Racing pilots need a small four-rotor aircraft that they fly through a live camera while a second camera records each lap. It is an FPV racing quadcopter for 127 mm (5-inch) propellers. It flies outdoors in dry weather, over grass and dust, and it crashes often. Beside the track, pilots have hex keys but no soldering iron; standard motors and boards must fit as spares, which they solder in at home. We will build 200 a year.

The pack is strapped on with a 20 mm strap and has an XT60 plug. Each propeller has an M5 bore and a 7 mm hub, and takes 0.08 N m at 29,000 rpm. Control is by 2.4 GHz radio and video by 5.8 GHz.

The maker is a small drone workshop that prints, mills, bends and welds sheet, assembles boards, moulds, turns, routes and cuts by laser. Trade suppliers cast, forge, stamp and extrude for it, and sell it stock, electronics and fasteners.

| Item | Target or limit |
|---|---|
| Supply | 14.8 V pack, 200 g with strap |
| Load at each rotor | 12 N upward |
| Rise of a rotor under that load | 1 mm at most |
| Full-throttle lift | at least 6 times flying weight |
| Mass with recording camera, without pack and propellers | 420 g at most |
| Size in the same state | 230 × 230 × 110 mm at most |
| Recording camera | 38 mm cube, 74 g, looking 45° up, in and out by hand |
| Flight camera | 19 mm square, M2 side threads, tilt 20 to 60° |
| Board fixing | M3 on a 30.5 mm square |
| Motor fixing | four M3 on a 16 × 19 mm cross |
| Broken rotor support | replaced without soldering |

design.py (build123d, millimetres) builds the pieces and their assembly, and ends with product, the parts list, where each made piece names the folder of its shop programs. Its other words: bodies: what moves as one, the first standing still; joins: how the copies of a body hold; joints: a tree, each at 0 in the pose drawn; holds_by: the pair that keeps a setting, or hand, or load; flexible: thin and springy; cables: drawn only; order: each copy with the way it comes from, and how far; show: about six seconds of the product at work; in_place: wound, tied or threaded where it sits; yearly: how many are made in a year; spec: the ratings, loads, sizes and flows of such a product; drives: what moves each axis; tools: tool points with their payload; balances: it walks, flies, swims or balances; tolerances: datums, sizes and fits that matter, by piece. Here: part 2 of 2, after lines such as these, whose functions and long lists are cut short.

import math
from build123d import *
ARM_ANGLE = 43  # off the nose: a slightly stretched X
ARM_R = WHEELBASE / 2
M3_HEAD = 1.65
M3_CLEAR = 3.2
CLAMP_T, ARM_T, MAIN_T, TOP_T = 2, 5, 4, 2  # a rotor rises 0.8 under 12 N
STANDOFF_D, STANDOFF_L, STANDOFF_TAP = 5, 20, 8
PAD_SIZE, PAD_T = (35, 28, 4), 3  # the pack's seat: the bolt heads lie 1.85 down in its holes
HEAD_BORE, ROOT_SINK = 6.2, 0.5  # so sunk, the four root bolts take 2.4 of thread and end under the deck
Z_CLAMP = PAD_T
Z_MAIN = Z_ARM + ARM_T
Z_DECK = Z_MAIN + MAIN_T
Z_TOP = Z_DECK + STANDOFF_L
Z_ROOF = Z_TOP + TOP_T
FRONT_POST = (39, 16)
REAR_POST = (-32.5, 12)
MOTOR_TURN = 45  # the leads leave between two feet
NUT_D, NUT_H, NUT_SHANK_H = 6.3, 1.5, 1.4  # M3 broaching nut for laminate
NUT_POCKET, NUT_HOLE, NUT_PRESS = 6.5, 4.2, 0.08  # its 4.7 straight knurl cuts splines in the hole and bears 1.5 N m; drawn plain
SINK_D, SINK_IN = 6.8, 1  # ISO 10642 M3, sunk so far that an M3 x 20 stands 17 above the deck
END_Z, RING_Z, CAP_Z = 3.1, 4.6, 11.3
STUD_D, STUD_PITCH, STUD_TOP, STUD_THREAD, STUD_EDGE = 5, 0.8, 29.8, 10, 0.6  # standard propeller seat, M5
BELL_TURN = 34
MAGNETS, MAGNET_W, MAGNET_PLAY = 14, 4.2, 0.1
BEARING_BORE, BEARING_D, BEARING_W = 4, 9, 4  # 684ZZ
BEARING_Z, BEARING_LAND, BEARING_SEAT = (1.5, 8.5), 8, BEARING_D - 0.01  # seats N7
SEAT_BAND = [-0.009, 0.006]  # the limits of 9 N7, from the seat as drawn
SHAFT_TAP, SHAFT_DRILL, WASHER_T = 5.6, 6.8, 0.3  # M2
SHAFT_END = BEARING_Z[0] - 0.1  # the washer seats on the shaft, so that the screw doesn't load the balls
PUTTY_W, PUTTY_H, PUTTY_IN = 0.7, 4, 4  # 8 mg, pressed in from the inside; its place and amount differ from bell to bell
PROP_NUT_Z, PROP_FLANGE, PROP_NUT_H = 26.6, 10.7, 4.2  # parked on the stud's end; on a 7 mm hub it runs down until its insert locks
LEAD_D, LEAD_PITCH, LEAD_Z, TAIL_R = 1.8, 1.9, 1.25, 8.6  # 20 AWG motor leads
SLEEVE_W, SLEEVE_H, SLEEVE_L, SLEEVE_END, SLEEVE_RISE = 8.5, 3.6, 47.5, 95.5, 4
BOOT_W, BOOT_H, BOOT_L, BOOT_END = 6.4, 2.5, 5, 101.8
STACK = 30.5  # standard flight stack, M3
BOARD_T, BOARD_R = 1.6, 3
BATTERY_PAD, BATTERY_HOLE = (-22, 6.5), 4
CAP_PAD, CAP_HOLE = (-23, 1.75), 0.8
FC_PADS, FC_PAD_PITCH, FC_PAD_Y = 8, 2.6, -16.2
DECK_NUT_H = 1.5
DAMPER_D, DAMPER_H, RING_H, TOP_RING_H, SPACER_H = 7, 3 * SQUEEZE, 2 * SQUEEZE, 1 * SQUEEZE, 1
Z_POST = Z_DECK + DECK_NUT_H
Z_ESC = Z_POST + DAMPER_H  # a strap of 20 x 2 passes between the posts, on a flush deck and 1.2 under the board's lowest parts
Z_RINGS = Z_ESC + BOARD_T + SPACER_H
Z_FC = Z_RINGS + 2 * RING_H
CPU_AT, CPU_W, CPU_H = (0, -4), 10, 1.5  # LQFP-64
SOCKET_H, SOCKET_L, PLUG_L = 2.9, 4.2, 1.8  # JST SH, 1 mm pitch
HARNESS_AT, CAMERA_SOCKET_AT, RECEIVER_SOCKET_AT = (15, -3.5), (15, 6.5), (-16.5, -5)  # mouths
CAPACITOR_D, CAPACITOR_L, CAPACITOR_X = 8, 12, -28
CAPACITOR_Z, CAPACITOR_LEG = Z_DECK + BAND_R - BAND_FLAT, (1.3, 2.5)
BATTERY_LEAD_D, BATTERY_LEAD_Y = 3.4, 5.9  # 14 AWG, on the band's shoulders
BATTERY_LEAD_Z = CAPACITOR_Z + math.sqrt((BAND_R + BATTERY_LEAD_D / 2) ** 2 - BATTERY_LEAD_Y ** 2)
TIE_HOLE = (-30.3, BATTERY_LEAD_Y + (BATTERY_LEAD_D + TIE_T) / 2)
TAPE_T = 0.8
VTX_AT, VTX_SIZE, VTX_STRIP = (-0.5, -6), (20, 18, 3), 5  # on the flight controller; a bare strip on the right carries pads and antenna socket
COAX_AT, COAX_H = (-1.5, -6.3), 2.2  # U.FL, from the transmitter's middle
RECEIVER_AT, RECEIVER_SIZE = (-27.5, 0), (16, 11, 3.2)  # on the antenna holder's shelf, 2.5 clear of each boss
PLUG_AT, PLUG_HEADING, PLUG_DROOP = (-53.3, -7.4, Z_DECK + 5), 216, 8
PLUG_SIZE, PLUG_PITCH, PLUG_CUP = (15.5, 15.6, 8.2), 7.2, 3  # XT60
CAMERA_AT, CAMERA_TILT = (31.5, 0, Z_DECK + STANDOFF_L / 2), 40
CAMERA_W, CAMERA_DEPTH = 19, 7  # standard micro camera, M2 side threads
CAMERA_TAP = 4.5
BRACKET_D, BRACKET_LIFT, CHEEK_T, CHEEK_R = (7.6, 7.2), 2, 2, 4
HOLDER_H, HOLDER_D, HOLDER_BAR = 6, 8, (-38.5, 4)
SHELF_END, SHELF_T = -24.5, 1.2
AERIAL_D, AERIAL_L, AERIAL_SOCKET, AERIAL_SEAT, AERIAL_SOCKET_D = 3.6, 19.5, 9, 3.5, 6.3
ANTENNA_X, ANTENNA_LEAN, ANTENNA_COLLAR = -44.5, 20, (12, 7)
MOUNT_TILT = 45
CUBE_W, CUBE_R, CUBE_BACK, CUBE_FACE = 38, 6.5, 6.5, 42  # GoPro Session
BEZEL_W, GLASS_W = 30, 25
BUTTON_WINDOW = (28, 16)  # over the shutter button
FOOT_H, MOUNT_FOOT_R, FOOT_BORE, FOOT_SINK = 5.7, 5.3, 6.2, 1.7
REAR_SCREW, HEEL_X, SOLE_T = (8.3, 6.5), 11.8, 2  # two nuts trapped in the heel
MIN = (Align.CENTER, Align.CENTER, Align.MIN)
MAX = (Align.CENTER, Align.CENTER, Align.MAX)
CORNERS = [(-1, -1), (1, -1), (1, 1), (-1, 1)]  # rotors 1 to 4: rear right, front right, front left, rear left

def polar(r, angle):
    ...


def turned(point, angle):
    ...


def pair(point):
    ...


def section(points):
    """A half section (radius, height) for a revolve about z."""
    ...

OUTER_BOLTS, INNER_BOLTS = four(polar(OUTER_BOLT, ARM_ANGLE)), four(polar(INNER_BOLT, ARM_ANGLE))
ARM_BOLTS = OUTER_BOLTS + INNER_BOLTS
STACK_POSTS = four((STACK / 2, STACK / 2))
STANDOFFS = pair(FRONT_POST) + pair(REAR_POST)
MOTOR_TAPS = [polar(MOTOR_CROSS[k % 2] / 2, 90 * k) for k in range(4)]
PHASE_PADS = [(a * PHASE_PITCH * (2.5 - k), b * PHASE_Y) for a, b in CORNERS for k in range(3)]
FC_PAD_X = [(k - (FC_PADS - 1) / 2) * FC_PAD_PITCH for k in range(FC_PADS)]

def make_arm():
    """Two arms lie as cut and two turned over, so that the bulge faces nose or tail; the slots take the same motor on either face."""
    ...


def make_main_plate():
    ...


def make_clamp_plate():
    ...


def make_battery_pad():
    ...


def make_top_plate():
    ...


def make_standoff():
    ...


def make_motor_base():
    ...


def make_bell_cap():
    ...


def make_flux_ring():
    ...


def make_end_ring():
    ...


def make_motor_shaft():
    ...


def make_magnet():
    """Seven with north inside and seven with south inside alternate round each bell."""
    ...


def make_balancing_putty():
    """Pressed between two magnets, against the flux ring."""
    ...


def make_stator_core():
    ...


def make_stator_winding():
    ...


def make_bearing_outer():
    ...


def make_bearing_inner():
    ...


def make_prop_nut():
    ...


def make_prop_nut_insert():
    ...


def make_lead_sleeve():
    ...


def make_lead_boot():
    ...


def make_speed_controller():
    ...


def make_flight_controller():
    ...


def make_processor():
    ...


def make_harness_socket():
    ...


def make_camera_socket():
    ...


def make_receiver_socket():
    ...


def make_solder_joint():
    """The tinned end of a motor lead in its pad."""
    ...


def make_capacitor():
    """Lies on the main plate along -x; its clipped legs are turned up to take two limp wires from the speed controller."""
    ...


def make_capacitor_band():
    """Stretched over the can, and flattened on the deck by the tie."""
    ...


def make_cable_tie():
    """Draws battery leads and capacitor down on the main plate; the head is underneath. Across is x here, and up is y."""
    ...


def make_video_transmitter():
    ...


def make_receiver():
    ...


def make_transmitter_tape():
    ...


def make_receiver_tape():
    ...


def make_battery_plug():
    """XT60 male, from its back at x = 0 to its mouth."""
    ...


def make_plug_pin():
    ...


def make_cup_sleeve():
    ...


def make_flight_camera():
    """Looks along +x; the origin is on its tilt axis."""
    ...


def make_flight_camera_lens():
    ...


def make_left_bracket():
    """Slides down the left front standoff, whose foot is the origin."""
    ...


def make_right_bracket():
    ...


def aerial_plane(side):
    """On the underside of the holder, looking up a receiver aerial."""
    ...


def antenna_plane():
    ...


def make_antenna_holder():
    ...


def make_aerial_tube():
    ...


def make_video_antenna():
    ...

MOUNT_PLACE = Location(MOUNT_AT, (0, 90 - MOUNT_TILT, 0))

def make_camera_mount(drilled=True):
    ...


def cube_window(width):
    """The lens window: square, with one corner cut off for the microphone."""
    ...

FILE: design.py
def make_action_camera():
    screws = [turned((16.9, side * 8.4), 90 * k) for k in range(4) for side in (-1, 1)]
    with BuildPart() as cube:
        with BuildSketch(Plane.XY.offset(CUBE_BACK)):
            RectangleRounded(CUBE_W, CUBE_W, CUBE_R)
        extrude(amount=CUBE_FACE - CUBE_BACK)
        fillet(cube.edges().group_by(Axis.Z)[0], 2.5)
        fillet(cube.edges().group_by(Axis.Z)[-1], 0.5)
        with BuildSketch(Plane.XY.offset(CUBE_FACE)):
            add(cube_window(BEZEL_W + 0.8))
        extrude(amount=-0.7, mode=Mode.SUBTRACT)  # seam round the bezel
        with BuildSketch(Plane.XY.offset(CUBE_FACE)):
            add(cube_window(BEZEL_W))
        extrude(amount=-1.5, mode=Mode.SUBTRACT)
        with BuildSketch(Plane.XY.offset(CUBE_FACE)):
            with Locations(*screws):
                Circle(1.3)
                Circle(1, mode=Mode.SUBTRACT)
                RegularPolygon(0.5, 6)
            with Locations(Location((-14.6, -14.6), -45)):
                with GridLocations(1.2, 1.1, 4, 2):
                    Circle(0.3)  # microphone
        extrude(amount=-0.7, mode=Mode.SUBTRACT)
        with BuildSketch(Plane.XZ.offset(CUBE_W / 2)):
            with Locations((8.5, (CUBE_BACK + CUBE_FACE) / 2 - 1)):
                Rectangle(0.5, CUBE_FACE - CUBE_BACK - 4)
        extrude(amount=-0.5, mode=Mode.SUBTRACT)  # seam of the side door
        with BuildSketch(Plane((-CUBE_W / 2, 0, BUTTON_WINDOW[0]), z_dir=(1, 0, 0))):
            Circle(6.4)
            Circle(5.8, mode=Mode.SUBTRACT)
        extrude(amount=0.6, mode=Mode.SUBTRACT)  # shutter button
    return cube.part


def make_action_camera_front():
    face = Plane.XY.offset(CUBE_FACE + 1.2)
    with BuildPart() as front:
        with BuildSketch(face):
            add(cube_window(BEZEL_W))
        extrude(amount=-2.7)
        chamfer(front.edges().group_by(Axis.Z)[-1], 0.8)
        with BuildSketch(face):
            add(cube_window(GLASS_W))
        extrude(amount=-0.6, mode=Mode.SUBTRACT)
        revolve(section([(0, CUBE_FACE + 0.6), (0, CUBE_FACE - 0.1), (6, CUBE_FACE - 1.2), (11.3, CUBE_FACE - 0.2), (12.2, CUBE_FACE + 0.6)]), mode=Mode.SUBTRACT)  # lens and its hood
    return front.part


def make_action_camera_glass():
    with BuildPart() as glass:
        with BuildSketch(Plane.XY.offset(CUBE_FACE + 0.6)):
            add(cube_window(GLASS_W))
        extrude(amount=0.6)
    return glass.part


# ================================================================ standard parts
def screw(d, length, head, key, key_depth):
    """The head's half section (radius, height) stands on z = 0, and the shank points down."""
    with BuildPart() as part:
        revolve(section([(0, -length), (0.38 * d, -length), (d / 2, 0.12 * d - length), *head]))
        with BuildSketch(Plane.XY.offset(head[-1][1])):
            RegularPolygon(key / 2, 6, major_radius=False)
        extrude(amount=-key_depth, mode=Mode.SUBTRACT)
    return part.part


def button_screw(length):
    """ISO 7380 M3."""
    with BuildPart() as part:
        with BuildSketch(Plane.XZ):
            with BuildLine():
                Polyline((1.3, M3_HEAD), (0, M3_HEAD), (0, -length), (1.15, -length), (1.5, 0.36 - length), (1.5, 0), (2.85, 0), (2.85, 0.3))
                RadiusArc((2.85, 0.3), (1.3, M3_HEAD), -3)
            make_face()
        revolve()
        with BuildSketch(Plane.XY.offset(M3_HEAD)):
            RegularPolygon(1, 6, major_radius=False)
        extrude(amount=-1.1, mode=Mode.SUBTRACT)
    return part.part


def cap_screw_m2(length):
    """ISO 4762 M2."""
    return screw(2, length, [(1, 0), (1.9, 0), (1.9, 1.8), (1.75, 2), (0, 2)], 1.5, 1.1)


def make_motor_screw():
    """ISO 4762 M3 x 8: through the arm it fills the motor's foot, and it stops 1 under the winding."""
    return screw(3, 8, [(1.5, 0), (2.75, 0), (2.75, 2.7), (2.5, 3), (0, 3)], 2.5, 1.6)


def make_stack_screw():
    """ISO 10642 M3 x 20."""
    return screw(3, 20, [(1.5, -1.86), (3.36, 0), (0, 0)], 2, 1.2)


def ring(outer, bore, height, edge=0):
    with BuildPart() as part:
        Cylinder(outer / 2, height, align=MIN)
        Hole(bore / 2)
        if edge:
            fillet(part.edges().filter_by(GeomType.CIRCLE).group_by(SortBy.RADIUS)[-1], edge)
    return part.part


def make_press_nut():
    with BuildPart() as nut:
        Cylinder(NUT_D / 2, NUT_H, align=MIN)
        Cylinder((NUT_HOLE + NUT_PRESS) / 2, NUT_SHANK_H, align=MAX)
        Hole(3 / 2)
    return nut.part


def hexagon_nut(height, collar=0):
    """M3; a collar holds the nylon insert of a lock nut."""
    with BuildPart() as nut:
        with BuildSketch():
            RegularPolygon(5.5 / 2, 6, major_radius=False)
        extrude(amount=height)
        revolve(section([(0, 0), (2.7, 0), (3.3, 0.35), (3.3, height - 0.35), (2.7, height), (0, height)]), mode=Mode.INTERSECT)
        if collar:
            revolve(section([(0, height), (2.6, height), (2.6, height + collar - 0.4), (2.2, height + collar), (0, height + collar)]))
        Hole(3 / 2)
    return nut.part


# ================================================================ places
FLIP = Rot(180, 0, 0)
HEADINGS = [math.degrees(math.atan2(b * polar(1, ARM_ANGLE)[1], a * polar(1, ARM_ANGLE)[0])) for a, b in CORNERS]
ON_ARM = [Location((0, 0, Z_MAIN), (0, 0, heading)) for heading in HEADINGS]  # x along the arm, z from its top
HAND = [a * b for a, b in CORNERS]  # -1 where the arm is turned over
MOTORS = [place * Pos(ARM_R, 0, 0) for place in ON_ARM]
BASES = [place * Rot(0, 0, MOTOR_TURN) for place in MOTORS]
BELLS = [Location(place.position, (0, 0, BELL_TURN)) for place in MOTORS]
SLEEVE_PLACE = Pos(SLEEVE_END, 0, SLEEVE_H / 2) * Rot(0, SLEEVE_RISE, 0)
BOOT_PLACE = Pos(BOOT_END, 0, LEAD_Z)
CAMERA_PLACE = Location(CAMERA_AT, (0, -CAMERA_TILT, 0))
CAMERA_PIVOTS = [Pos(*CAMERA_AT) * Rot(-90 * side, 0, 0) * Pos(0, 0, CAMERA_W / 2 + CHEEK_T) for side in (-1, 1)]
PLUG_PLACE = Pos(*PLUG_AT) * Rot(0, 0, PLUG_HEADING) * Rot(0, PLUG_DROOP, 0)
Z_ESC_TOP, Z_FC_TOP, Z_HOLDER = Z_ESC + BOARD_T, Z_FC + BOARD_T, Z_TOP - HOLDER_H
Z_VTX, Z_RECEIVER = Z_FC_TOP + CPU_H + TAPE_T, Z_HOLDER + SHELF_T + TAPE_T
HOLDER_PLACE = Pos(0, 0, Z_HOLDER)

if __name__ == "__main__":
    arm, standoff, base, cap, shaft = make_arm(), make_standoff(), make_motor_base(), make_bell_cap(), make_motor_shaft()
    flux_ring, end_ring, magnet, core, winding = make_flux_ring(), make_end_ring(), make_magnet(), make_stator_core(), make_stator_winding()
    outer, inner, prop_nut, nut_insert = make_bearing_outer(), make_bearing_inner(), make_prop_nut(), make_prop_nut_insert()
    m3x8, m3x10, m3x12 = (button_screw(length) for length in (8, 10, 12))
    m2x5, washer, stack_screw, press_nut, motor_screw = cap_screw_m2(5), ring(5, 2.2, WASHER_T), make_stack_screw(), make_press_nut(), make_motor_screw()
    damper, spacer, damper_ring = ring(DAMPER_D, M3_CLEAR, DAMPER_H, 1), ring(DAMPER_D - 0.5, M3_CLEAR, SPACER_H), ring(DAMPER_D, M3_CLEAR, RING_H, 0.8)
    deck_nut, top_ring, stack_nut, heel_nut = hexagon_nut(DECK_NUT_H), ring(DAMPER_D - 0.5, M3_CLEAR, TOP_RING_H), hexagon_nut(2.4, 1.6), hexagon_nut(2.4)
    sleeve, boot, harness_socket, pin, cup_sleeve, aerial = make_lead_sleeve(), make_lead_boot(), make_harness_socket(), make_plug_pin(), make_cup_sleeve(), make_aerial_tube()
    solder, m2x6, putty = make_solder_joint(), cap_screw_m2(6), make_balancing_putty()
    assembly = Compound(children=[
        Pos(0, 0, Z_MAIN) * make_main_plate(),  # Main plate-1
        Pos(0, 0, Z_CLAMP) * make_clamp_plate(),  # Clamp plate-1
        Pos(0, 0, Z_CLAMP - PAD_T) * make_battery_pad(),  # Battery pad-1
        Pos(0, 0, Z_TOP) * make_top_plate(),  # Top plate-1
        *[place * (Pos(0, 0, -ARM_T) if hand > 0 else FLIP) * arm for place, hand in zip(ON_ARM, HAND)],  # Arm
        *[Pos(*p, Z_DECK - NUT_H) * press_nut for p in ARM_BOLTS],  # Press nut
        *[Pos(*p, Z_CLAMP) * FLIP * m3x12 for p in OUTER_BOLTS],  # Arm bolt
        *[Pos(*p, Z_CLAMP + ROOT_SINK) * FLIP * m3x10 for p in INNER_BOLTS],  # Root bolt
        *[Pos(*p, Z_DECK) * standoff for p in STANDOFFS],  # Standoff
        *[Pos(*p, Z_MAIN) * FLIP * m3x8 for p in STANDOFFS],  # Standoff screw
        *[Pos(*p, Z_ROOF) * m3x8 for p in pair(REAR_POST)],  # Standoff screw
        *[place * base for place in BASES],  # Motor base
        *[place * Pos(*p, -ARM_T) * FLIP * motor_screw for place in BASES for p in MOTOR_TAPS],  # Motor screw
        *[place * core for place in MOTORS],  # Stator core
        *[place * winding for place in MOTORS],  # Stator winding
        *[place * Pos(0, 0, z) * outer for place in MOTORS for z in BEARING_Z],  # Bearing outer ring
        *[place * Pos(0, 0, z) * inner for place in MOTORS for z in BEARING_Z],  # Bearing inner ring
        *[place * cap for place in BELLS],  # Bell cap
        *[place * shaft for place in BELLS],  # Motor shaft
        *[place * flux_ring for place in BELLS],  # Flux ring
        *[place * end_ring for place in BELLS],  # End ring
        *[place * Rot(0, 0, 360 * k / MAGNETS) * magnet for place in BELLS for k in range(MAGNETS)],  # Magnet
        *[place * putty for place in BELLS],  # Balancing putty
        *[place * Pos(0, 0, SHAFT_END - WASHER_T) * washer for place in BELLS],  # Shaft washer
        *[place * Pos(0, 0, SHAFT_END - WASHER_T) * FLIP * m2x5 for place in BELLS],  # Shaft screw
        *[place * Pos(0, 0, PROP_NUT_Z) * prop_nut for place in BELLS],  # Propeller nut
        *[place * Pos(0, 0, PROP_NUT_Z) * nut_insert for place in BELLS],  # Propeller nut insert
        *[place * SLEEVE_PLACE * sleeve for place in ON_ARM],  # Lead sleeve
        *[place * BOOT_PLACE * boot for place in ON_ARM],  # Lead boot
        *[Pos(*p, Z_MAIN + SINK_IN + 0.04) * FLIP * stack_screw for p in STACK_POSTS],  # Stack screw
        *[Pos(*p, Z_DECK) * deck_nut for p in STACK_POSTS],  # Deck nut
        *[Pos(*p, Z_POST) * damper for p in STACK_POSTS],  # Damper
        Pos(0, 0, Z_ESC) * make_speed_controller(),  # Speed controller-1
        *[Pos(*p, Z_ESC_TOP) * solder for p in PHASE_PADS],  # Solder joint
        *[Pos(*p, Z_ESC_TOP) * spacer for p in STACK_POSTS],  # Stack spacer
        *[Pos(*p, Z_RINGS + k * RING_H) * damper_ring for k in range(2) for p in STACK_POSTS],  # Damper ring
        Pos(0, 0, Z_FC) * make_flight_controller(),  # Flight controller-1
        Pos(*CPU_AT, Z_FC_TOP) * make_processor(),  # Processor-1
        *[Pos(*p, Z_FC_TOP) * top_ring for p in STACK_POSTS],  # Top ring
        *[Pos(*p, Z_FC_TOP + TOP_RING_H) * stack_nut for p in STACK_POSTS],  # Stack nut
        *[Pos(*HARNESS_AT, z) * harness_socket for z in (Z_ESC_TOP, Z_FC_TOP)],  # Harness socket
        Pos(*CAMERA_SOCKET_AT, Z_FC_TOP) * make_camera_socket(),  # Camera socket-1
        Pos(*RECEIVER_SOCKET_AT, Z_FC_TOP) * Rot(0, 0, 180) * make_receiver_socket(),  # Receiver socket-1
        Pos(CAPACITOR_X, 0, CAPACITOR_Z) * make_capacitor(),  # Capacitor-1
        Pos(TIE_HOLE[0], 0, CAPACITOR_Z) * make_capacitor_band(),  # Capacitor band-1
        Plane.YZ.offset(TIE_HOLE[0]).location * make_cable_tie(),  # Cable tie-1
        PLUG_PLACE * make_battery_plug(),  # Battery plug-1
        *[PLUG_PLACE * Pos(*p, 0) * pin for p in pair((0, PLUG_PITCH / 2))],  # Plug pin
        PLUG_PLACE * Pos(0, -PLUG_PITCH / 2, 0) * cup_sleeve,  # Minus sleeve-1
        PLUG_PLACE * Pos(0, PLUG_PITCH / 2, 0) * cup_sleeve,  # Plus sleeve-1
        Pos(*CPU_AT, Z_VTX - TAPE_T) * make_transmitter_tape(),  # Transmitter tape-1
        Pos(*VTX_AT, Z_VTX) * make_video_transmitter(),  # Video transmitter-1
        Pos(SHELF_END - RECEIVER_SIZE[1] / 2, 0, Z_RECEIVER - TAPE_T) * make_receiver_tape(),  # Receiver tape-1
        Pos(*RECEIVER_AT, Z_RECEIVER) * make_receiver(),  # Receiver-1
        CAMERA_PLACE * make_flight_camera(),  # Flight camera-1
        CAMERA_PLACE * make_flight_camera_lens(),  # Flight camera lens-1
        Pos(*pair(FRONT_POST)[0], Z_DECK) * make_right_bracket(),  # Right bracket-1
        Pos(*pair(FRONT_POST)[1], Z_DECK) * make_left_bracket(),  # Left bracket-1
        *[place * washer for place in CAMERA_PIVOTS],  # Camera washer
        *[place * Pos(0, 0, WASHER_T) * m2x6 for place in CAMERA_PIVOTS],  # Camera screw
        HOLDER_PLACE * make_antenna_holder(),  # Antenna holder-1
        *[HOLDER_PLACE * aerial_plane(side).offset(AERIAL_SEAT).location * aerial for side in (-1, 1)],  # Aerial tube
        HOLDER_PLACE * antenna_plane().offset(ANTENNA_COLLAR[1]).location * make_video_antenna(),  # Video antenna-1
        MOUNT_PLACE * make_camera_mount(),  # Camera mount-1
        *[Pos(*p, Z_ROOF + SOLE_T) * heel_nut for p in pair(REAR_SCREW)],  # Heel nut
        *[Pos(*p, Z_TOP) * FLIP * m3x8 for p in pair(REAR_SCREW)],  # Heel screw
        *[Pos(*p, Z_ROOF + FOOT_H - FOOT_SINK) * m3x12 for p in pair(FRONT_POST)],  # Foot screw
        MOUNT_PLACE * make_action_camera(),  # Action camera-1
        MOUNT_PLACE * make_action_camera_front(),  # Action camera front-1
        MOUNT_PLACE * make_action_camera_glass(),  # Action camera glass-1
    ])


# ================================================================ product
def copies(name, *numbers):
    return [f"{name}-{n}" for n in numbers]


def each(name, count):
    return copies(name, *range(1, count + 1))


def thread(male, d, pitch, start, end):
    return {"male": male, "d": d, "pitch": pitch, "from": list(start), "to": list(end)}


def waypoint(place, point, way, body="frame"):
    at = (place * Pos(*point)).position
    heading = ((place * Pos(*(Vector(point) + Vector(way)))).position - at).normalized()
    return [body, [round(v, 2) for v in at], [round(v, 3) for v in heading]]


def wire(d, colour, *through):
    return {"d": d, "finish": f"{colour} plastic", "through": list(through)}


HERE = Location()
RED, BLACK, WHITE, YELLOW = "#d23a32", "#1c1c1e", "#e8e8e4", "#e0c020"


def motor_lead(m, k):
    """Phase k of motor m; k = 0 runs nearest the stack post, to the nearest pad."""
    (a, b), across = CORNERS[m], (k - 1) * LEAD_PITCH * HAND[m]
    x, y = PHASE_PADS[3 * m + k]
    return wire(LEAD_D, BLACK,
                waypoint(MOTORS[m], (-TAIL_R - 0.4, across, LEAD_Z), (-1, 0, 0)),
                waypoint(ON_ARM[m] * BOOT_PLACE, (-BOOT_L + 1, across, 0), (-1, 0, 0)),
                waypoint(ON_ARM[m] * SLEEVE_PLACE, (-4, across, 0), (-1, 0, 0)),
                waypoint(ON_ARM[m] * SLEEVE_PLACE, (-SLEEVE_L, across, 0), (-1, 0, 0)),
                waypoint(HERE, (a * (STACK / 2 + 2 - k), b * (STACK / 2 + 5.2 + k), Z_ESC_TOP + 1.6 + 1.4 * k), (-a, -b * 0.25, 0.15)),
                waypoint(HERE, (x, y, Z_ESC_TOP + 1), (-a, -b * 0.3, -0.7)))


def battery_lead(side, colour):
    x, y = BATTERY_PAD
    return wire(BATTERY_LEAD_D, colour,
                waypoint(HERE, (x, side * y, Z_ESC_TOP + 1.5), (-1, 0, 0)),
                waypoint(HERE, (TIE_HOLE[0], side * BATTERY_LEAD_Y, BATTERY_LEAD_Z), (-1, 0, 0)),
                waypoint(HERE, (CAPACITOR_X - CAPACITOR_L + 1, side * BATTERY_LEAD_Y, BATTERY_LEAD_Z), (-1, 0, 0)),
                waypoint(PLUG_PLACE, (-PLUG_CUP - 2.5, -side * PLUG_PITCH / 2, 0), (1, 0, 0)),
                waypoint(PLUG_PLACE, (0, -side * PLUG_PITCH / 2, 0), (1, 0, 0)))


def capacitor_wire(side, colour):
    """22 AWG silicone: the bow takes up all movement between the damped board and the frame."""
    x, y, z = CAPACITOR_X + CAPACITOR_LEG[0], side * CAP_PAD[1], CAPACITOR_Z + CAPACITOR_LEG[1]
    return wire(1.4, colour, waypoint(HERE, (x, y, z), (0, 0, 1)), waypoint(HERE, (CAP_PAD[0] - 1, y, z + 3.5), (1, 0, 0)), waypoint(HERE, (CAP_PAD[0], y, Z_ESC_TOP), (-0.3, 0, -1)))


def harness_wire(k, colour):
    x, y = HARNESS_AT[0] + PLUG_L, HARNESS_AT[1] + k - 3.5
    low, high = Z_ESC_TOP + SOCKET_H / 2, Z_FC_TOP + SOCKET_H / 2
    return wire(0.7, colour, waypoint(HERE, (x, y, low), (1, 0, 0)), waypoint(HERE, (x + 3.5, y, (low + high) / 2), (0, 0, 1)), waypoint(HERE, (x, y, high), (-1, 0, 0)))


def camera_wire(k, colour):
    y = CAMERA_SOCKET_AT[1] + k - 1
    x, z = CAMERA_SOCKET_AT[0] + PLUG_L, Z_FC_TOP + SOCKET_H / 2
    return wire(0.7, colour,
                waypoint(HERE, (x, y, z), (1, 0, 0)),
                waypoint(HERE, (x + 2.2, y, z + 2.2), (0, 0, 1)),
                waypoint(HERE, (x - 1, y, z + 4.6), (-1, -0.3, 0)),  # a loop of slack for the whole tilt
                waypoint(HERE, (x - 1, 2 * (CAMERA_SOCKET_AT[1] - 3.5) - y, z + 5.6), (1, 0, 0)),
                waypoint(CAMERA_PLACE, (-(CAMERA_DEPTH + SOCKET_H) / 2, y, 6), (0, 0, -1), "flight camera"))


def transmitter_wire(k, colour):
    return wire(0.8, colour,
                waypoint(HERE, (FC_PAD_X[4 - k], FC_PAD_Y, Z_FC_TOP), (0, -0.2, 1)),
                waypoint(HERE, (VTX_AT[0] - k * FC_PAD_PITCH, FC_PAD_Y, Z_VTX + 1.2), (0, 1, 1)),
                waypoint(HERE, (VTX_AT[0] - k * FC_PAD_PITCH, VTX_AT[1] - VTX_SIZE[1] / 2 + 1, Z_VTX + 1.5), (0, 1, -0.2)))


def receiver_wire(k, colour):
    """A loop of 25 mm, so that it is plugged in before the holder slides down its 6 mm."""
    x, y, z = SHELF_END + 0.8 * (k + 1), RECEIVER_SOCKET_AT[1] + k - 1.5, Z_FC_TOP + SOCKET_H / 2
    return wire(0.7, colour,
                waypoint(HERE, (RECEIVER_SOCKET_AT[0] - PLUG_L, y, z), (-1, 0, 0)),
                waypoint(HERE, (x, 0, z), (0, 1, 0)),
                waypoint(HERE, (x, 8, z - 0.6), (0, 1, 0)),
                waypoint(HERE, (x, 10.5, z + 2), (0, 0, 1)),
                waypoint(HERE, (x, RECEIVER_SIZE[1] / 2 - 0.5, Z_RECEIVER + 1.4), (0, -1, -0.2)))


def aerial_wire(side):
    tube, x, y = HOLDER_PLACE * aerial_plane(side).location, REAR_POST[0] - 2, RECEIVER_SIZE[1] / 2
    return wire(0.8, "#77777a",
                waypoint(HERE, (x, side * (y - 0.5), Z_RECEIVER + 1.4), (0, side, 0)),
                waypoint(HERE, (x, side * (y + 1.6), Z_HOLDER + 0.5), (0, 0, -1)),
                waypoint(HERE, (x - 1.2, side * (y + 3), Z_HOLDER - 2.6), (-0.5, side, 0)),
                waypoint(tube, (0, 0, -0.8), (0, 0, 1)),
                waypoint(tube, (0, 0, AERIAL_SEAT + AERIAL_L - 2), (0, 0, 1)))


def antenna_lead():
    x, y, z = VTX_AT[0] + COAX_AT[0], VTX_AT[1] + COAX_AT[1], Z_VTX + COAX_H
    return wire(1.3, "#e8b4b0",
                waypoint(HERE, (x, y, z), (-0.6, -1, 0.1)),
                waypoint(HERE, (x - 5.5, y - 4.3, z + 0.9), (-1, 0, 0.2)),
                waypoint(HERE, (1 - STACK / 2, y - 1.5, z + 2.2), (-1, 0.6, 0)),
                waypoint(HERE, (SHELF_END - 4, -6.3, Z_HOLDER - 1.4), (-1, 0.6, -0.3)),
                waypoint(HERE, (HOLDER_BAR[0] - 1, 0, Z_HOLDER - 3), (-1, 0, 0)),
                waypoint(HOLDER_PLACE * antenna_plane().location, (0, 0, 1), (0, 0, 1)))


def rotor(m):
    """All that turns in motor m (1 to 4)."""
    return [*[f"{name}-{m}" for name in ("Bell cap", "Motor shaft", "Flux ring", "End ring", "Balancing putty", "Shaft washer", "Shaft screw", "Propeller nut", "Propeller nut insert")],
            *copies("Bearing inner ring", 2 * m - 1, 2 * m), *magnets(m)]


def magnets(m):
    return copies("Magnet", *range((m - 1) * MAGNETS + 1, m * MAGNETS + 1))


def motor_joins(m):
    return [[f"Stator core-{m}", f"Motor base-{m}", "glue"],
            *[[ring_, f"Motor base-{m}", "press"] for ring_ in copies("Bearing outer ring", 2 * m - 1, 2 * m)],
            [f"Motor shaft-{m}", f"Bell cap-{m}", "press"], [f"Motor shaft-{m}", f"Bell cap-{m}", "glue"],  # retaining compound, which also seals the bore
            [f"Flux ring-{m}", f"Bell cap-{m}", "glue"],
            [f"End ring-{m}", f"Flux ring-{m}", "glue"],
            *[[name, f"Flux ring-{m}", "glue"] for name in (*magnets(m), f"Balancing putty-{m}")]]


UP, DOWN = [0, 0, 1], [0, 0, -1]


def put(names, way=None, travel=30):
    step = {"put": [names] if isinstance(names, str) else names}
    return step | {"from": [round(v, 4) for v in way], "travel": travel} if way else step


def motor_steps(m):
    bearing = lambda n: [f"Bearing outer ring-{n}", f"Bearing inner ring-{n}"]
    return {"group": f"motor {m}", "steps": [
        put(f"Motor base-{m}"), put(bearing(2 * m - 1), DOWN), put(bearing(2 * m), UP), put([f"Stator core-{m}", f"Stator winding-{m}"], UP),
        {"group": f"bell {m}", "steps": [put(f"Bell cap-{m}"), put(f"Motor shaft-{m}", DOWN), put(f"Flux ring-{m}", DOWN), put(magnets(m), DOWN), put(f"End ring-{m}", DOWN),
                                         # spun on its own shaft on the balancing machine, and trimmed with putty to G6.3: 0.03 g mm, 0.3 N at 29,000 rpm
                                         {"put": [f"Balancing putty-{m}"], "path": [[*polar(-PUTTY_IN, BELL_TURN + 180 / MAGNETS), 0], [0, 0, -CAP_Z]]}]},
        put(f"@bell {m}", UP), put(f"Shaft washer-{m}", DOWN), put(f"Shaft screw-{m}", DOWN)]}


MOTOR_NUMBERS = (1, 2, 3, 4)
LOCKED = [*zip(each("Shaft screw", 4), each("Motor shaft", 4)), *zip(each("Motor screw", 16), sorted(each("Motor base", 4) * 4)),
          *zip(each("Arm bolt", 4) + each("Root bolt", 4), each("Press nut", 8)), *zip(each("Stack screw", 4), each("Deck nut", 4)), *zip(each("Heel screw", 2), each("Heel nut", 2)),
          *zip(each("Standoff screw", 6) + each("Foot screw", 2), copies("Standoff", 1, 2, 3, 4, 3, 4, 1, 2))]
SPIN = (-1, 1, -1, 1)  # diagonal rotors turn the same way
CARBON = {"material": "carbon fibre laminate", "finish": "#262628 plastic"}
PRINTED = {"material": "PETG", "finish": "#2e2e31 plastic"}
PURPLE = "#a234c4 anodised"
STATOR = "wound stator 2206 for a brushless outrunner motor, 12 teeth, 2450 KV, 14.8 V, 30 A"
ACTION_CAMERA = "action camera, 38 mm cube (GoPro Session), with its own cell"
FLIGHT_CAMERA = "micro FPV camera 19 mm, 600 lines, 5 V 0.5 W"
PROP_NUT = "flanged nylon-insert lock nut M5, aluminium, low"
XT60 = "battery plug XT60 male, 60 A, 120 A in bursts"
LENS_AXIS = (polar(1, MOUNT_TILT)[0], 0, polar(1, MOUNT_TILT)[1])

product = {
    "name": "5-inch FPV racing quadcopter with 45 degree action camera mount",
    "yearly": 200,
    "pieces": {
        "Arm": {"folder": "arm", **CARBON},
        "Main plate": {"folder": "main_plate", **CARBON},
        "Clamp plate": {"folder": "clamp_plate", **CARBON},
        "Top plate": {"folder": "top_plate", **CARBON},
        "Battery pad": {"folder": "battery_pad", "material": "rubber EPDM", "finish": "black rubber"},
        "Motor base": {"folder": "motor_base", "material": "aluminium 6061-T6", "finish": PURPLE},
        "Bell cap": {"folder": "bell_cap", "material": "aluminium 7075-T6", "finish": PURPLE},
        "End ring": {"folder": "end_ring", "material": "aluminium 6061-T6", "finish": PURPLE},
        "Flux ring": {"folder": "flux_ring", "material": "mild steel S235", "finish": "blackened steel"},
        "Motor shaft": {"folder": "motor_shaft", "material": "stainless steel 420", "finish": "stainless steel"},
        "Camera mount": {"folder": "camera_mount", "material": "TPU", "finish": "#2e2e31 plastic"},
        "Left bracket": {"folder": "left_bracket", **PRINTED},
        "Right bracket": {"folder": "right_bracket", **PRINTED},
        "Antenna holder": {"folder": "antenna_holder", **PRINTED},
        "Speed controller": {"folder": "speed_controller", "material": "FR4", "finish": "black plastic"},
        "Flight controller": {"folder": "flight_controller", "material": "FR4", "finish": "black plastic"},
        "Stator core": {"bought": STATOR, "material": "silicon steel", "finish": "#3a3f3c paint", "grams": 7.2},
        "Stator winding": {"bought": STATOR, "material": "copper", "finish": "copper", "grams": 4.8},
        "Magnet": {"bought": "arc magnet N52SH 4.2 x 6 x 1.6, magnetised radially, in marked pairs: one north inside, one south inside", "material": "neodymium", "finish": "nickel", "grams": 0.3},
        "Balancing putty": {"bought": "two-part epoxy balancing putty", "material": "epoxy resin", "finish": "#3a6fc4 plastic", "grams": 0.008},
        "Bearing outer ring": {"bought": "BEARING 684"},
        "Bearing inner ring": {"bought": "BEARING 684"},
        "Shaft washer": {"bought": "ISO7089 M2"},
        "Shaft screw": {"bought": "ISO4762 M2x5"},
        "Propeller nut": {"bought": PROP_NUT, "material": "aluminium", "finish": PURPLE, "grams": 0.5, "threads": [thread(False, STUD_D, STUD_PITCH, (0, 0, 0), (0, 0, STUD_TOP - PROP_NUT_Z))]},
        "Propeller nut insert": {"bought": PROP_NUT, "material": "nylon", "finish": "white plastic", "grams": 0.04},
        "Motor screw": {"bought": "ISO4762 M3x8", "finish": "blackened steel"},
        "Arm bolt": {"bought": "ISO7380 M3x12", "finish": "zinc steel"},
        "Root bolt": {"bought": "ISO7380 M3x10", "finish": "zinc steel"},
        "Press nut": {"bought": "broaching nut M3 for laminate, knurled shank for a 4.2 hole", "material": "steel", "finish": "blackened steel", "grams": 0.35,
                      "threads": [thread(False, 3, 0.5, (0, 0, NUT_H), (0, 0, -NUT_SHANK_H))]},
        "Standoff": {"bought": "round aluminium standoff M3 x 20, 5 outside, tapped at both ends", "material": "aluminium", "finish": "black anodised", "grams": 0.7,
                     "threads": [thread(False, 3, 0.5, (0, 0, 0), (0, 0, STANDOFF_TAP)), thread(False, 3, 0.5, (0, 0, STANDOFF_L), (0, 0, STANDOFF_L - STANDOFF_TAP))]},

        "Standoff screw": {"bought": "ISO7380 M3x8", "finish": "blackened steel"},
        "Foot screw": {"bought": "ISO7380 M3x12", "finish": "blackened steel"},
        "Heel screw": {"bought": "ISO7380 M3x8", "finish": "blackened steel"},
        "Heel nut": {"bought": "ISO4032 M3", "finish": "blackened steel"},
        "Camera screw": {"bought": "ISO4762 M2x6", "finish": "blackened steel"},
        "Camera washer": {"bought": "ISO7089 M2", "finish": "blackened steel"},
        "Stack screw": {"bought": "ISO10642 M3x20", "finish": "blackened steel"},
        "Deck nut": {"bought": "ISO4035 M3", "finish": "blackened steel"},
        "Damper": {"bought": "silicone damper 3.2 x 7 x 3, 40 Shore A", "material": "silicone", "finish": "#d9692a rubber", "grams": 0.08},
        "Damper ring": {"bought": "silicone damper 3.2 x 7 x 2, 30 Shore A", "material": "silicone", "finish": "#d9692a rubber", "grams": 0.05},
        "Top ring": {"bought": "silicone damper 3.2 x 6.5 x 1, 30 Shore A", "material": "silicone", "finish": "black rubber", "grams": 0.03},
        "Stack spacer": {"bought": "nylon spacer 3.2 x 6.5 x 1", "material": "nylon", "finish": "black plastic", "grams": 0.03},
        "Stack nut": {"bought": "ISO10511 M3", "finish": "blackened steel"},
        "Processor": {"bought": "microcontroller STM32F405RGT6, LQFP-64, 3.3 V", "material": "epoxy", "finish": "black plastic", "grams": 0.35},
        "Capacitor band": {"bought": "EPDM rubber sleeve, bore 7.6 (0.3 inch), cut 4 long", "material": "rubber EPDM", "finish": "black rubber", "grams": 0.13},
        "Lead sleeve": {"bought": "heat-shrink tube 9.5 mm, 2:1", "material": "polyolefin rubber", "finish": "#303033 rubber", "grams": 0.5},
        "Lead boot": {"bought": "heat-shrink tube 6.4 mm, 2:1", "material": "polyolefin rubber", "finish": "black rubber", "grams": 0.04},
        "Plus sleeve": {"bought": "heat-shrink tube 6.4 mm, 2:1, red", "material": "polyolefin rubber", "finish": "#8a2c28 rubber", "grams": 0.04},
        "Minus sleeve": {"bought": "heat-shrink tube 6.4 mm, 2:1", "material": "polyolefin rubber", "finish": "black rubber", "grams": 0.04},
        "Cable tie": {"bought": "cable tie 2.5 x 100, nylon, 80 N", "material": "pa66", "finish": "black plastic", "grams": 0.2, "flexible": True},
        "Harness socket": {"bought": "JST SH connector, 8 ways, header and keyed plug, 1 A", "material": "nylon", "finish": "#e6e0d0 plastic", "grams": 0.25},
        "Camera socket": {"bought": "JST SH connector, 3 ways, header and keyed plug, 1 A", "material": "nylon", "finish": "#e6e0d0 plastic", "grams": 0.12},
        "Receiver socket": {"bought": "JST SH connector, 4 ways, header and keyed plug, 1 A", "material": "nylon", "finish": "#e6e0d0 plastic", "grams": 0.15},
        "Solder joint": {"bought": "solder SAC305 on a tinned lead end", "material": "tin", "finish": "tin", "grams": 0.08},
        "Capacitor": {"bought": "polymer capacitor 470 uF 25 V, 15 milliohm, 4.9 A ripple, 8 x 12", "material": "aluminium", "finish": "black plastic", "grams": 1.1},
        "Battery plug": {"bought": XT60, "material": "nylon", "finish": "#f6c445 plastic", "grams": 1.2},
        "Plug pin": {"bought": XT60, "material": "brass", "finish": "gold", "grams": 1.1},
        "Video transmitter": {"bought": "video transmitter module 5.8 GHz, 25 to 200 mW, 48 channels, 5 V 1.5 W", "material": "FR4 and steel", "finish": "gold", "grams": 3.5},
        "Receiver": {"bought": "radio receiver module 2.4 GHz, two aerials, SBUS, 5 V 0.35 W", "material": "FR4 and steel", "finish": "black plastic", "grams": 1.5},
        "Transmitter tape": {"bought": "double-sided foam tape 0.8 mm, 10 x 10", "material": "foam", "finish": "grey rubber", "grams": 0.1},
        "Receiver tape": {"bought": "double-sided foam tape 0.8 mm, 10 x 10", "material": "foam", "finish": "grey rubber", "grams": 0.1},
        "Aerial tube": {"bought": "aerial tube 3.6 mm with closed end", "material": "nylon", "finish": "black plastic", "grams": 0.15},
        "Video antenna": {"bought": "circular polarised antenna 5.8 GHz, 11 mm, on U.FL coax", "material": "polycarbonate", "finish": "#ecebe2 plastic", "grams": 1.6},
        "Flight camera": {"bought": FLIGHT_CAMERA, "material": "ABS", "finish": "#222224 plastic", "grams": 5.4,
                          "threads": [thread(False, 2, 0.4, (0, side * CAMERA_W / 2, 0), (0, side * (CAMERA_W / 2 - CAMERA_TAP), 0)) for side in (-1, 1)]},
        "Flight camera lens": {"bought": FLIGHT_CAMERA, "material": "glass", "finish": "#14503a plastic", "grams": 0.1},
        "Action camera": {"bought": ACTION_CAMERA, "material": "polycarbonate", "finish": "#3c3c42 plastic", "grams": 70},
        "Action camera front": {"bought": ACTION_CAMERA, "material": "aluminium", "finish": "#d4d4da paint", "grams": 3},
        "Action camera glass": {"bought": ACTION_CAMERA, "material": "glass", "finish": "clear", "grams": 1},
    },
    "tolerances": {"Motor base": {"features": [{"at": [BEARING_SEAT / 2, 0, z + BEARING_W / 2], "size": SEAT_BAND} for z in BEARING_Z]}},
    "bodies": {"frame": ["Main plate-1"], **{f"bell {m}": rotor(m) for m in MOTOR_NUMBERS},
               "flight camera": ["Flight camera-1", "Flight camera lens-1", *each("Camera screw", 2)]},
    "joins": [
        *[join for m in MOTOR_NUMBERS for join in motor_joins(m)],
        *[[nut, "Main plate-1", "press"] for nut in each("Press nut", 8)],
        ["Battery pad-1", "Clamp plate-1", "glue"],  # self-adhesive
        *[[screw_, thread_, "glue"] for screw_, thread_ in LOCKED],  # medium thread lock, which a key undoes
        *[[screw_, "Flight camera-1", "glue"] for screw_ in each("Camera screw", 2)],  # a dry pre-coated thread lock that is safe on the plastic case and can be reset
        ["Right bracket-1", "Standoff-1", "press"], ["Left bracket-1", "Standoff-2", "press"],
        ["Antenna holder-1", "Standoff-3", "press"], ["Antenna holder-1", "Standoff-4", "press"],
        *[[name, "Antenna holder-1", "glue"] for name in (*each("Aerial tube", 2), "Video antenna-1")],
        ["Action camera-1", "Camera mount-1", "snap"],  # the rim stretches over it and the tabs close on its face
        *[[name, "Speed controller-1", "solder"] for name in ("Harness socket-1", *each("Solder joint", 12))],
        *[[name, "Flight controller-1", "solder"] for name in ("Processor-1", "Harness socket-2", "Camera socket-1", "Receiver socket-1")],
        ["Minus sleeve-1", "Plug pin-1", "crimp"], ["Plus sleeve-1", "Plug pin-2", "crimp"],
        ["Cable tie-1", "Main plate-1", "tie"], ["Capacitor band-1", "Capacitor-1", "press"],
        ["Capacitor band-1", "Main plate-1", "glue"],  # a drop of adhesive, so that it stays put for soldering and can't creep out from under the tie
        *[[f"Propeller nut insert-{m}", f"Propeller nut-{m}", "crimp"] for m in MOTOR_NUMBERS],  # as bought
        ["Flight camera lens-1", "Flight camera-1", "glue"], ["Action camera glass-1", "Action camera front-1", "glue"],  # as bought
        ["Action camera front-1", "Action camera-1", "glue"],
        ["Transmitter tape-1", "Processor-1", "glue"], ["Video transmitter-1", "Transmitter tape-1", "glue"],
        ["Receiver tape-1", "Antenna holder-1", "glue"], ["Receiver-1", "Receiver tape-1", "glue"],
    ],
    "joints": [
        *[{"name": f"rotor {m}", "type": "hinge", "on": "frame", "moves": f"bell {m}", "at": list(MOTORS[m - 1].position), "axis": UP} for m in MOTOR_NUMBERS],
        {"name": "camera tilt", "type": "hinge", "on": "frame", "moves": "flight camera", "at": list(CAMERA_AT), "axis": [0, -1, 0], "range": [-91, 20],  # set 20 to 60 degrees up for flight
         "holds_by": ["Flight camera-1", "Left bracket-1"]},
    ],
    # Direct drive, 0.0039 N m an ampere: 21 A at full throttle, 30 A at most; 29,000 rpm under a propeller.
    # With pack and propellers it weighs 6.1 N: it hovers at 2 A a motor, and full throttle lifts 38 N.
    "drives": [{"joint": f"rotor {m}", "by": [f"Stator core-{m}", magnets(m)[0]], "rated": 0.08, "peak": 0.117, "speed": 174000, "brake": False} for m in MOTOR_NUMBERS],
    # The flight pack lies on the pad; its 20 mm strap comes with it, and goes across the deck under the speed controller and down the frame's waist.
    "tools": [{"on": "Battery pad-1", "at": [0, 0, 0], "payload_kg": 0.2}],  # pack and strap; the action camera is aboard already
    "balances": True,
    # Rails:
    #   battery 14.8 V (four cells, strapped underneath in flight), 84 A at full throttle, 120 A peak: XT60, two 14 AWG leads, speed controller with two suppressor diodes
    #     capacitor on two 22 AWG wires: cutting 84 A lifts the rail 1.5 V
    #   10 V, 15 mA linear regulator on the speed controller: the four gate drivers
    #   battery 14.8 V, 0.4 A: speed controller, eight-way harness, flight controller
    #   5 V, 3 A step-down on the flight controller: flight camera 0.1 A, transmitter 0.3 A, receiver 0.07 A
    #   3.3 V, one linear regulator on each board: processors, gyro, overlay chip, log memory
    # Motors 1 to 4: a six-transistor bridge each on the speed controller, 30 A, over three 20 AWG leads; position from back EMF; no brakes or encoders.
    # By the harness's current signal the flight controller eases the motors back to 60 A before the plug overheats.
    # Harness: battery, ground, four throttle signals, current, telemetry. Gyro and accelerometer sit on the flight controller, the shunt on the speed controller.
    # Flight camera: 5 V, ground, video. Transmitter: 5 V, ground, video, control. Receiver: 5 V, ground, SBUS, telemetry.
    # No wire goes to the top plate: it lifts off with four screws, and every plug and pad is then reached from above.
    # Stop: the radio's arming switch and the failsafe cut all four bridges; pulling the plug isolates the craft. Like all such racers it has no fuse; the pack's voltage is watched in the video overlay.
    "cables": [
        *[motor_lead(m, k) for m in range(4) for k in range(3)],
        battery_lead(-1, RED), battery_lead(1, BLACK), capacitor_wire(-1, RED), capacitor_wire(1, BLACK),
        *[harness_wire(k, colour) for k, colour in enumerate((RED, BLACK, WHITE, WHITE, WHITE, WHITE, YELLOW, "#3060c0"))],
        *[camera_wire(k, colour) for k, colour in enumerate((RED, BLACK, YELLOW))],
        *[transmitter_wire(k, colour) for k, colour in enumerate((RED, BLACK, YELLOW, WHITE))],
        *[receiver_wire(k, colour) for k, colour in enumerate((RED, BLACK, WHITE, YELLOW))],
        aerial_wire(-1), aerial_wire(1), antenna_lead(),
    ],
    "order": [
        put("Main plate-1"), put(each("Press nut", 8), UP), put(each("Stack screw", 4), DOWN), put(each("Deck nut", 4), UP),
        put(each("Standoff", 4), UP), put(each("Standoff screw", 4), DOWN),
        *[put(name, DOWN) for name in each("Arm", 4)], put("Clamp plate-1", DOWN), put(each("Arm bolt", 4) + each("Root bolt", 4), DOWN),
        *[motor_steps(m) for m in MOTOR_NUMBERS],
        put(each("Lead boot", 4), UP), put(each("Lead sleeve", 4), UP),  # they are shrunk on the motors' leads and come with them
        *[put(f"@motor {m}", UP) for m in MOTOR_NUMBERS], put(each("Motor screw", 16), DOWN),
        put(each("Damper", 4), UP),
        {"group": "capacitor", "steps": [put("Capacitor-1"), put("Capacitor band-1", (-1, 0, 0))]}, put("@capacitor", UP),
        {"group": "speed controller", "steps": [put("Speed controller-1"), put("Harness socket-1", UP)]},
        put("@speed controller", UP), put(each("Solder joint", 12), UP),
        {"group": "plug", "steps": [put(["Battery plug-1", *each("Plug pin", 2)]), put(["Minus sleeve-1", "Plus sleeve-1"], (PLUG_PLACE * Pos(-1, 0, 0)).position - PLUG_PLACE.position, 10)]},
        put("@plug", UP), {"put": ["Cable tie-1"], "in_place": "tied"},
        put(each("Stack spacer", 4), UP), put(each("Damper ring", 4), UP), put(copies("Damper ring", 5, 6, 7, 8), UP),
        {"group": "flight controller", "steps": [put("Flight controller-1"), put(["Processor-1", "Harness socket-2", "Camera socket-1", "Receiver socket-1"], UP),
                                                 put("Transmitter tape-1", UP), put("Video transmitter-1", UP)]},
        put("@flight controller", UP), put(each("Top ring", 4), UP), put(each("Stack nut", 4), UP),
        {"group": "flight camera", "steps": [put(["Flight camera-1", "Flight camera lens-1"]), put("Right bracket-1", (0, -1, 0)), put("Left bracket-1", (0, 1, 0)),
                                             *[put(f"{name}-{n}", (0, side, 0)) for n, side in ((1, -1), (2, 1)) for name in ("Camera washer", "Camera screw")]]},
        put("@flight camera", UP),
        {"group": "antennas", "steps": [put("Antenna holder-1"), put("Receiver tape-1", UP), put("Receiver-1", UP), put("Video antenna-1", antenna_plane().z_dir),
                                        put("Aerial tube-1", aerial_plane(-1).z_dir), put("Aerial tube-2", aerial_plane(1).z_dir)]},
        put("@antennas", UP),
        {"group": "roof", "steps": [put("Camera mount-1"), put(each("Heel nut", 2), (1, 0, 0), 45), put("Top plate-1", DOWN), put(each("Heel screw", 2), DOWN)]},
        put("@roof", UP),
        put(each("Foot screw", 2), UP), put(copies("Standoff screw", 5, 6), UP), put("Battery pad-1", DOWN),
        put(["Action camera-1", "Action camera front-1", "Action camera glass-1"], LENS_AXIS, 50),
        *[put([f"Propeller nut-{m}", f"Propeller nut insert-{m}"], UP) for m in MOTOR_NUMBERS],
    ],
    "show": [
        {"move": {"camera tilt": -20}, "seconds": 0.7}, {"move": {"camera tilt": 18}, "seconds": 0.8}, {"move": {"camera tilt": 0}, "seconds": 0.5},
        {"move": {f"rotor {m}": 360 * way for m, way in zip(MOTOR_NUMBERS, SPIN)}, "seconds": 1.2},
        {"move": {f"rotor {m}": 2880 * way for m, way in zip(MOTOR_NUMBERS, SPIN)}, "seconds": 3, "steady": True},
    ],
    # Each motor lifts 12 N at its 30 A, on a steep 5-inch propeller.
    "spec": {"grams": 410, "volts": 14.8, "loads": [{"on": f"Bell cap-{m}", "newtons": 12, "way": UP} for m in MOTOR_NUMBERS]},
}
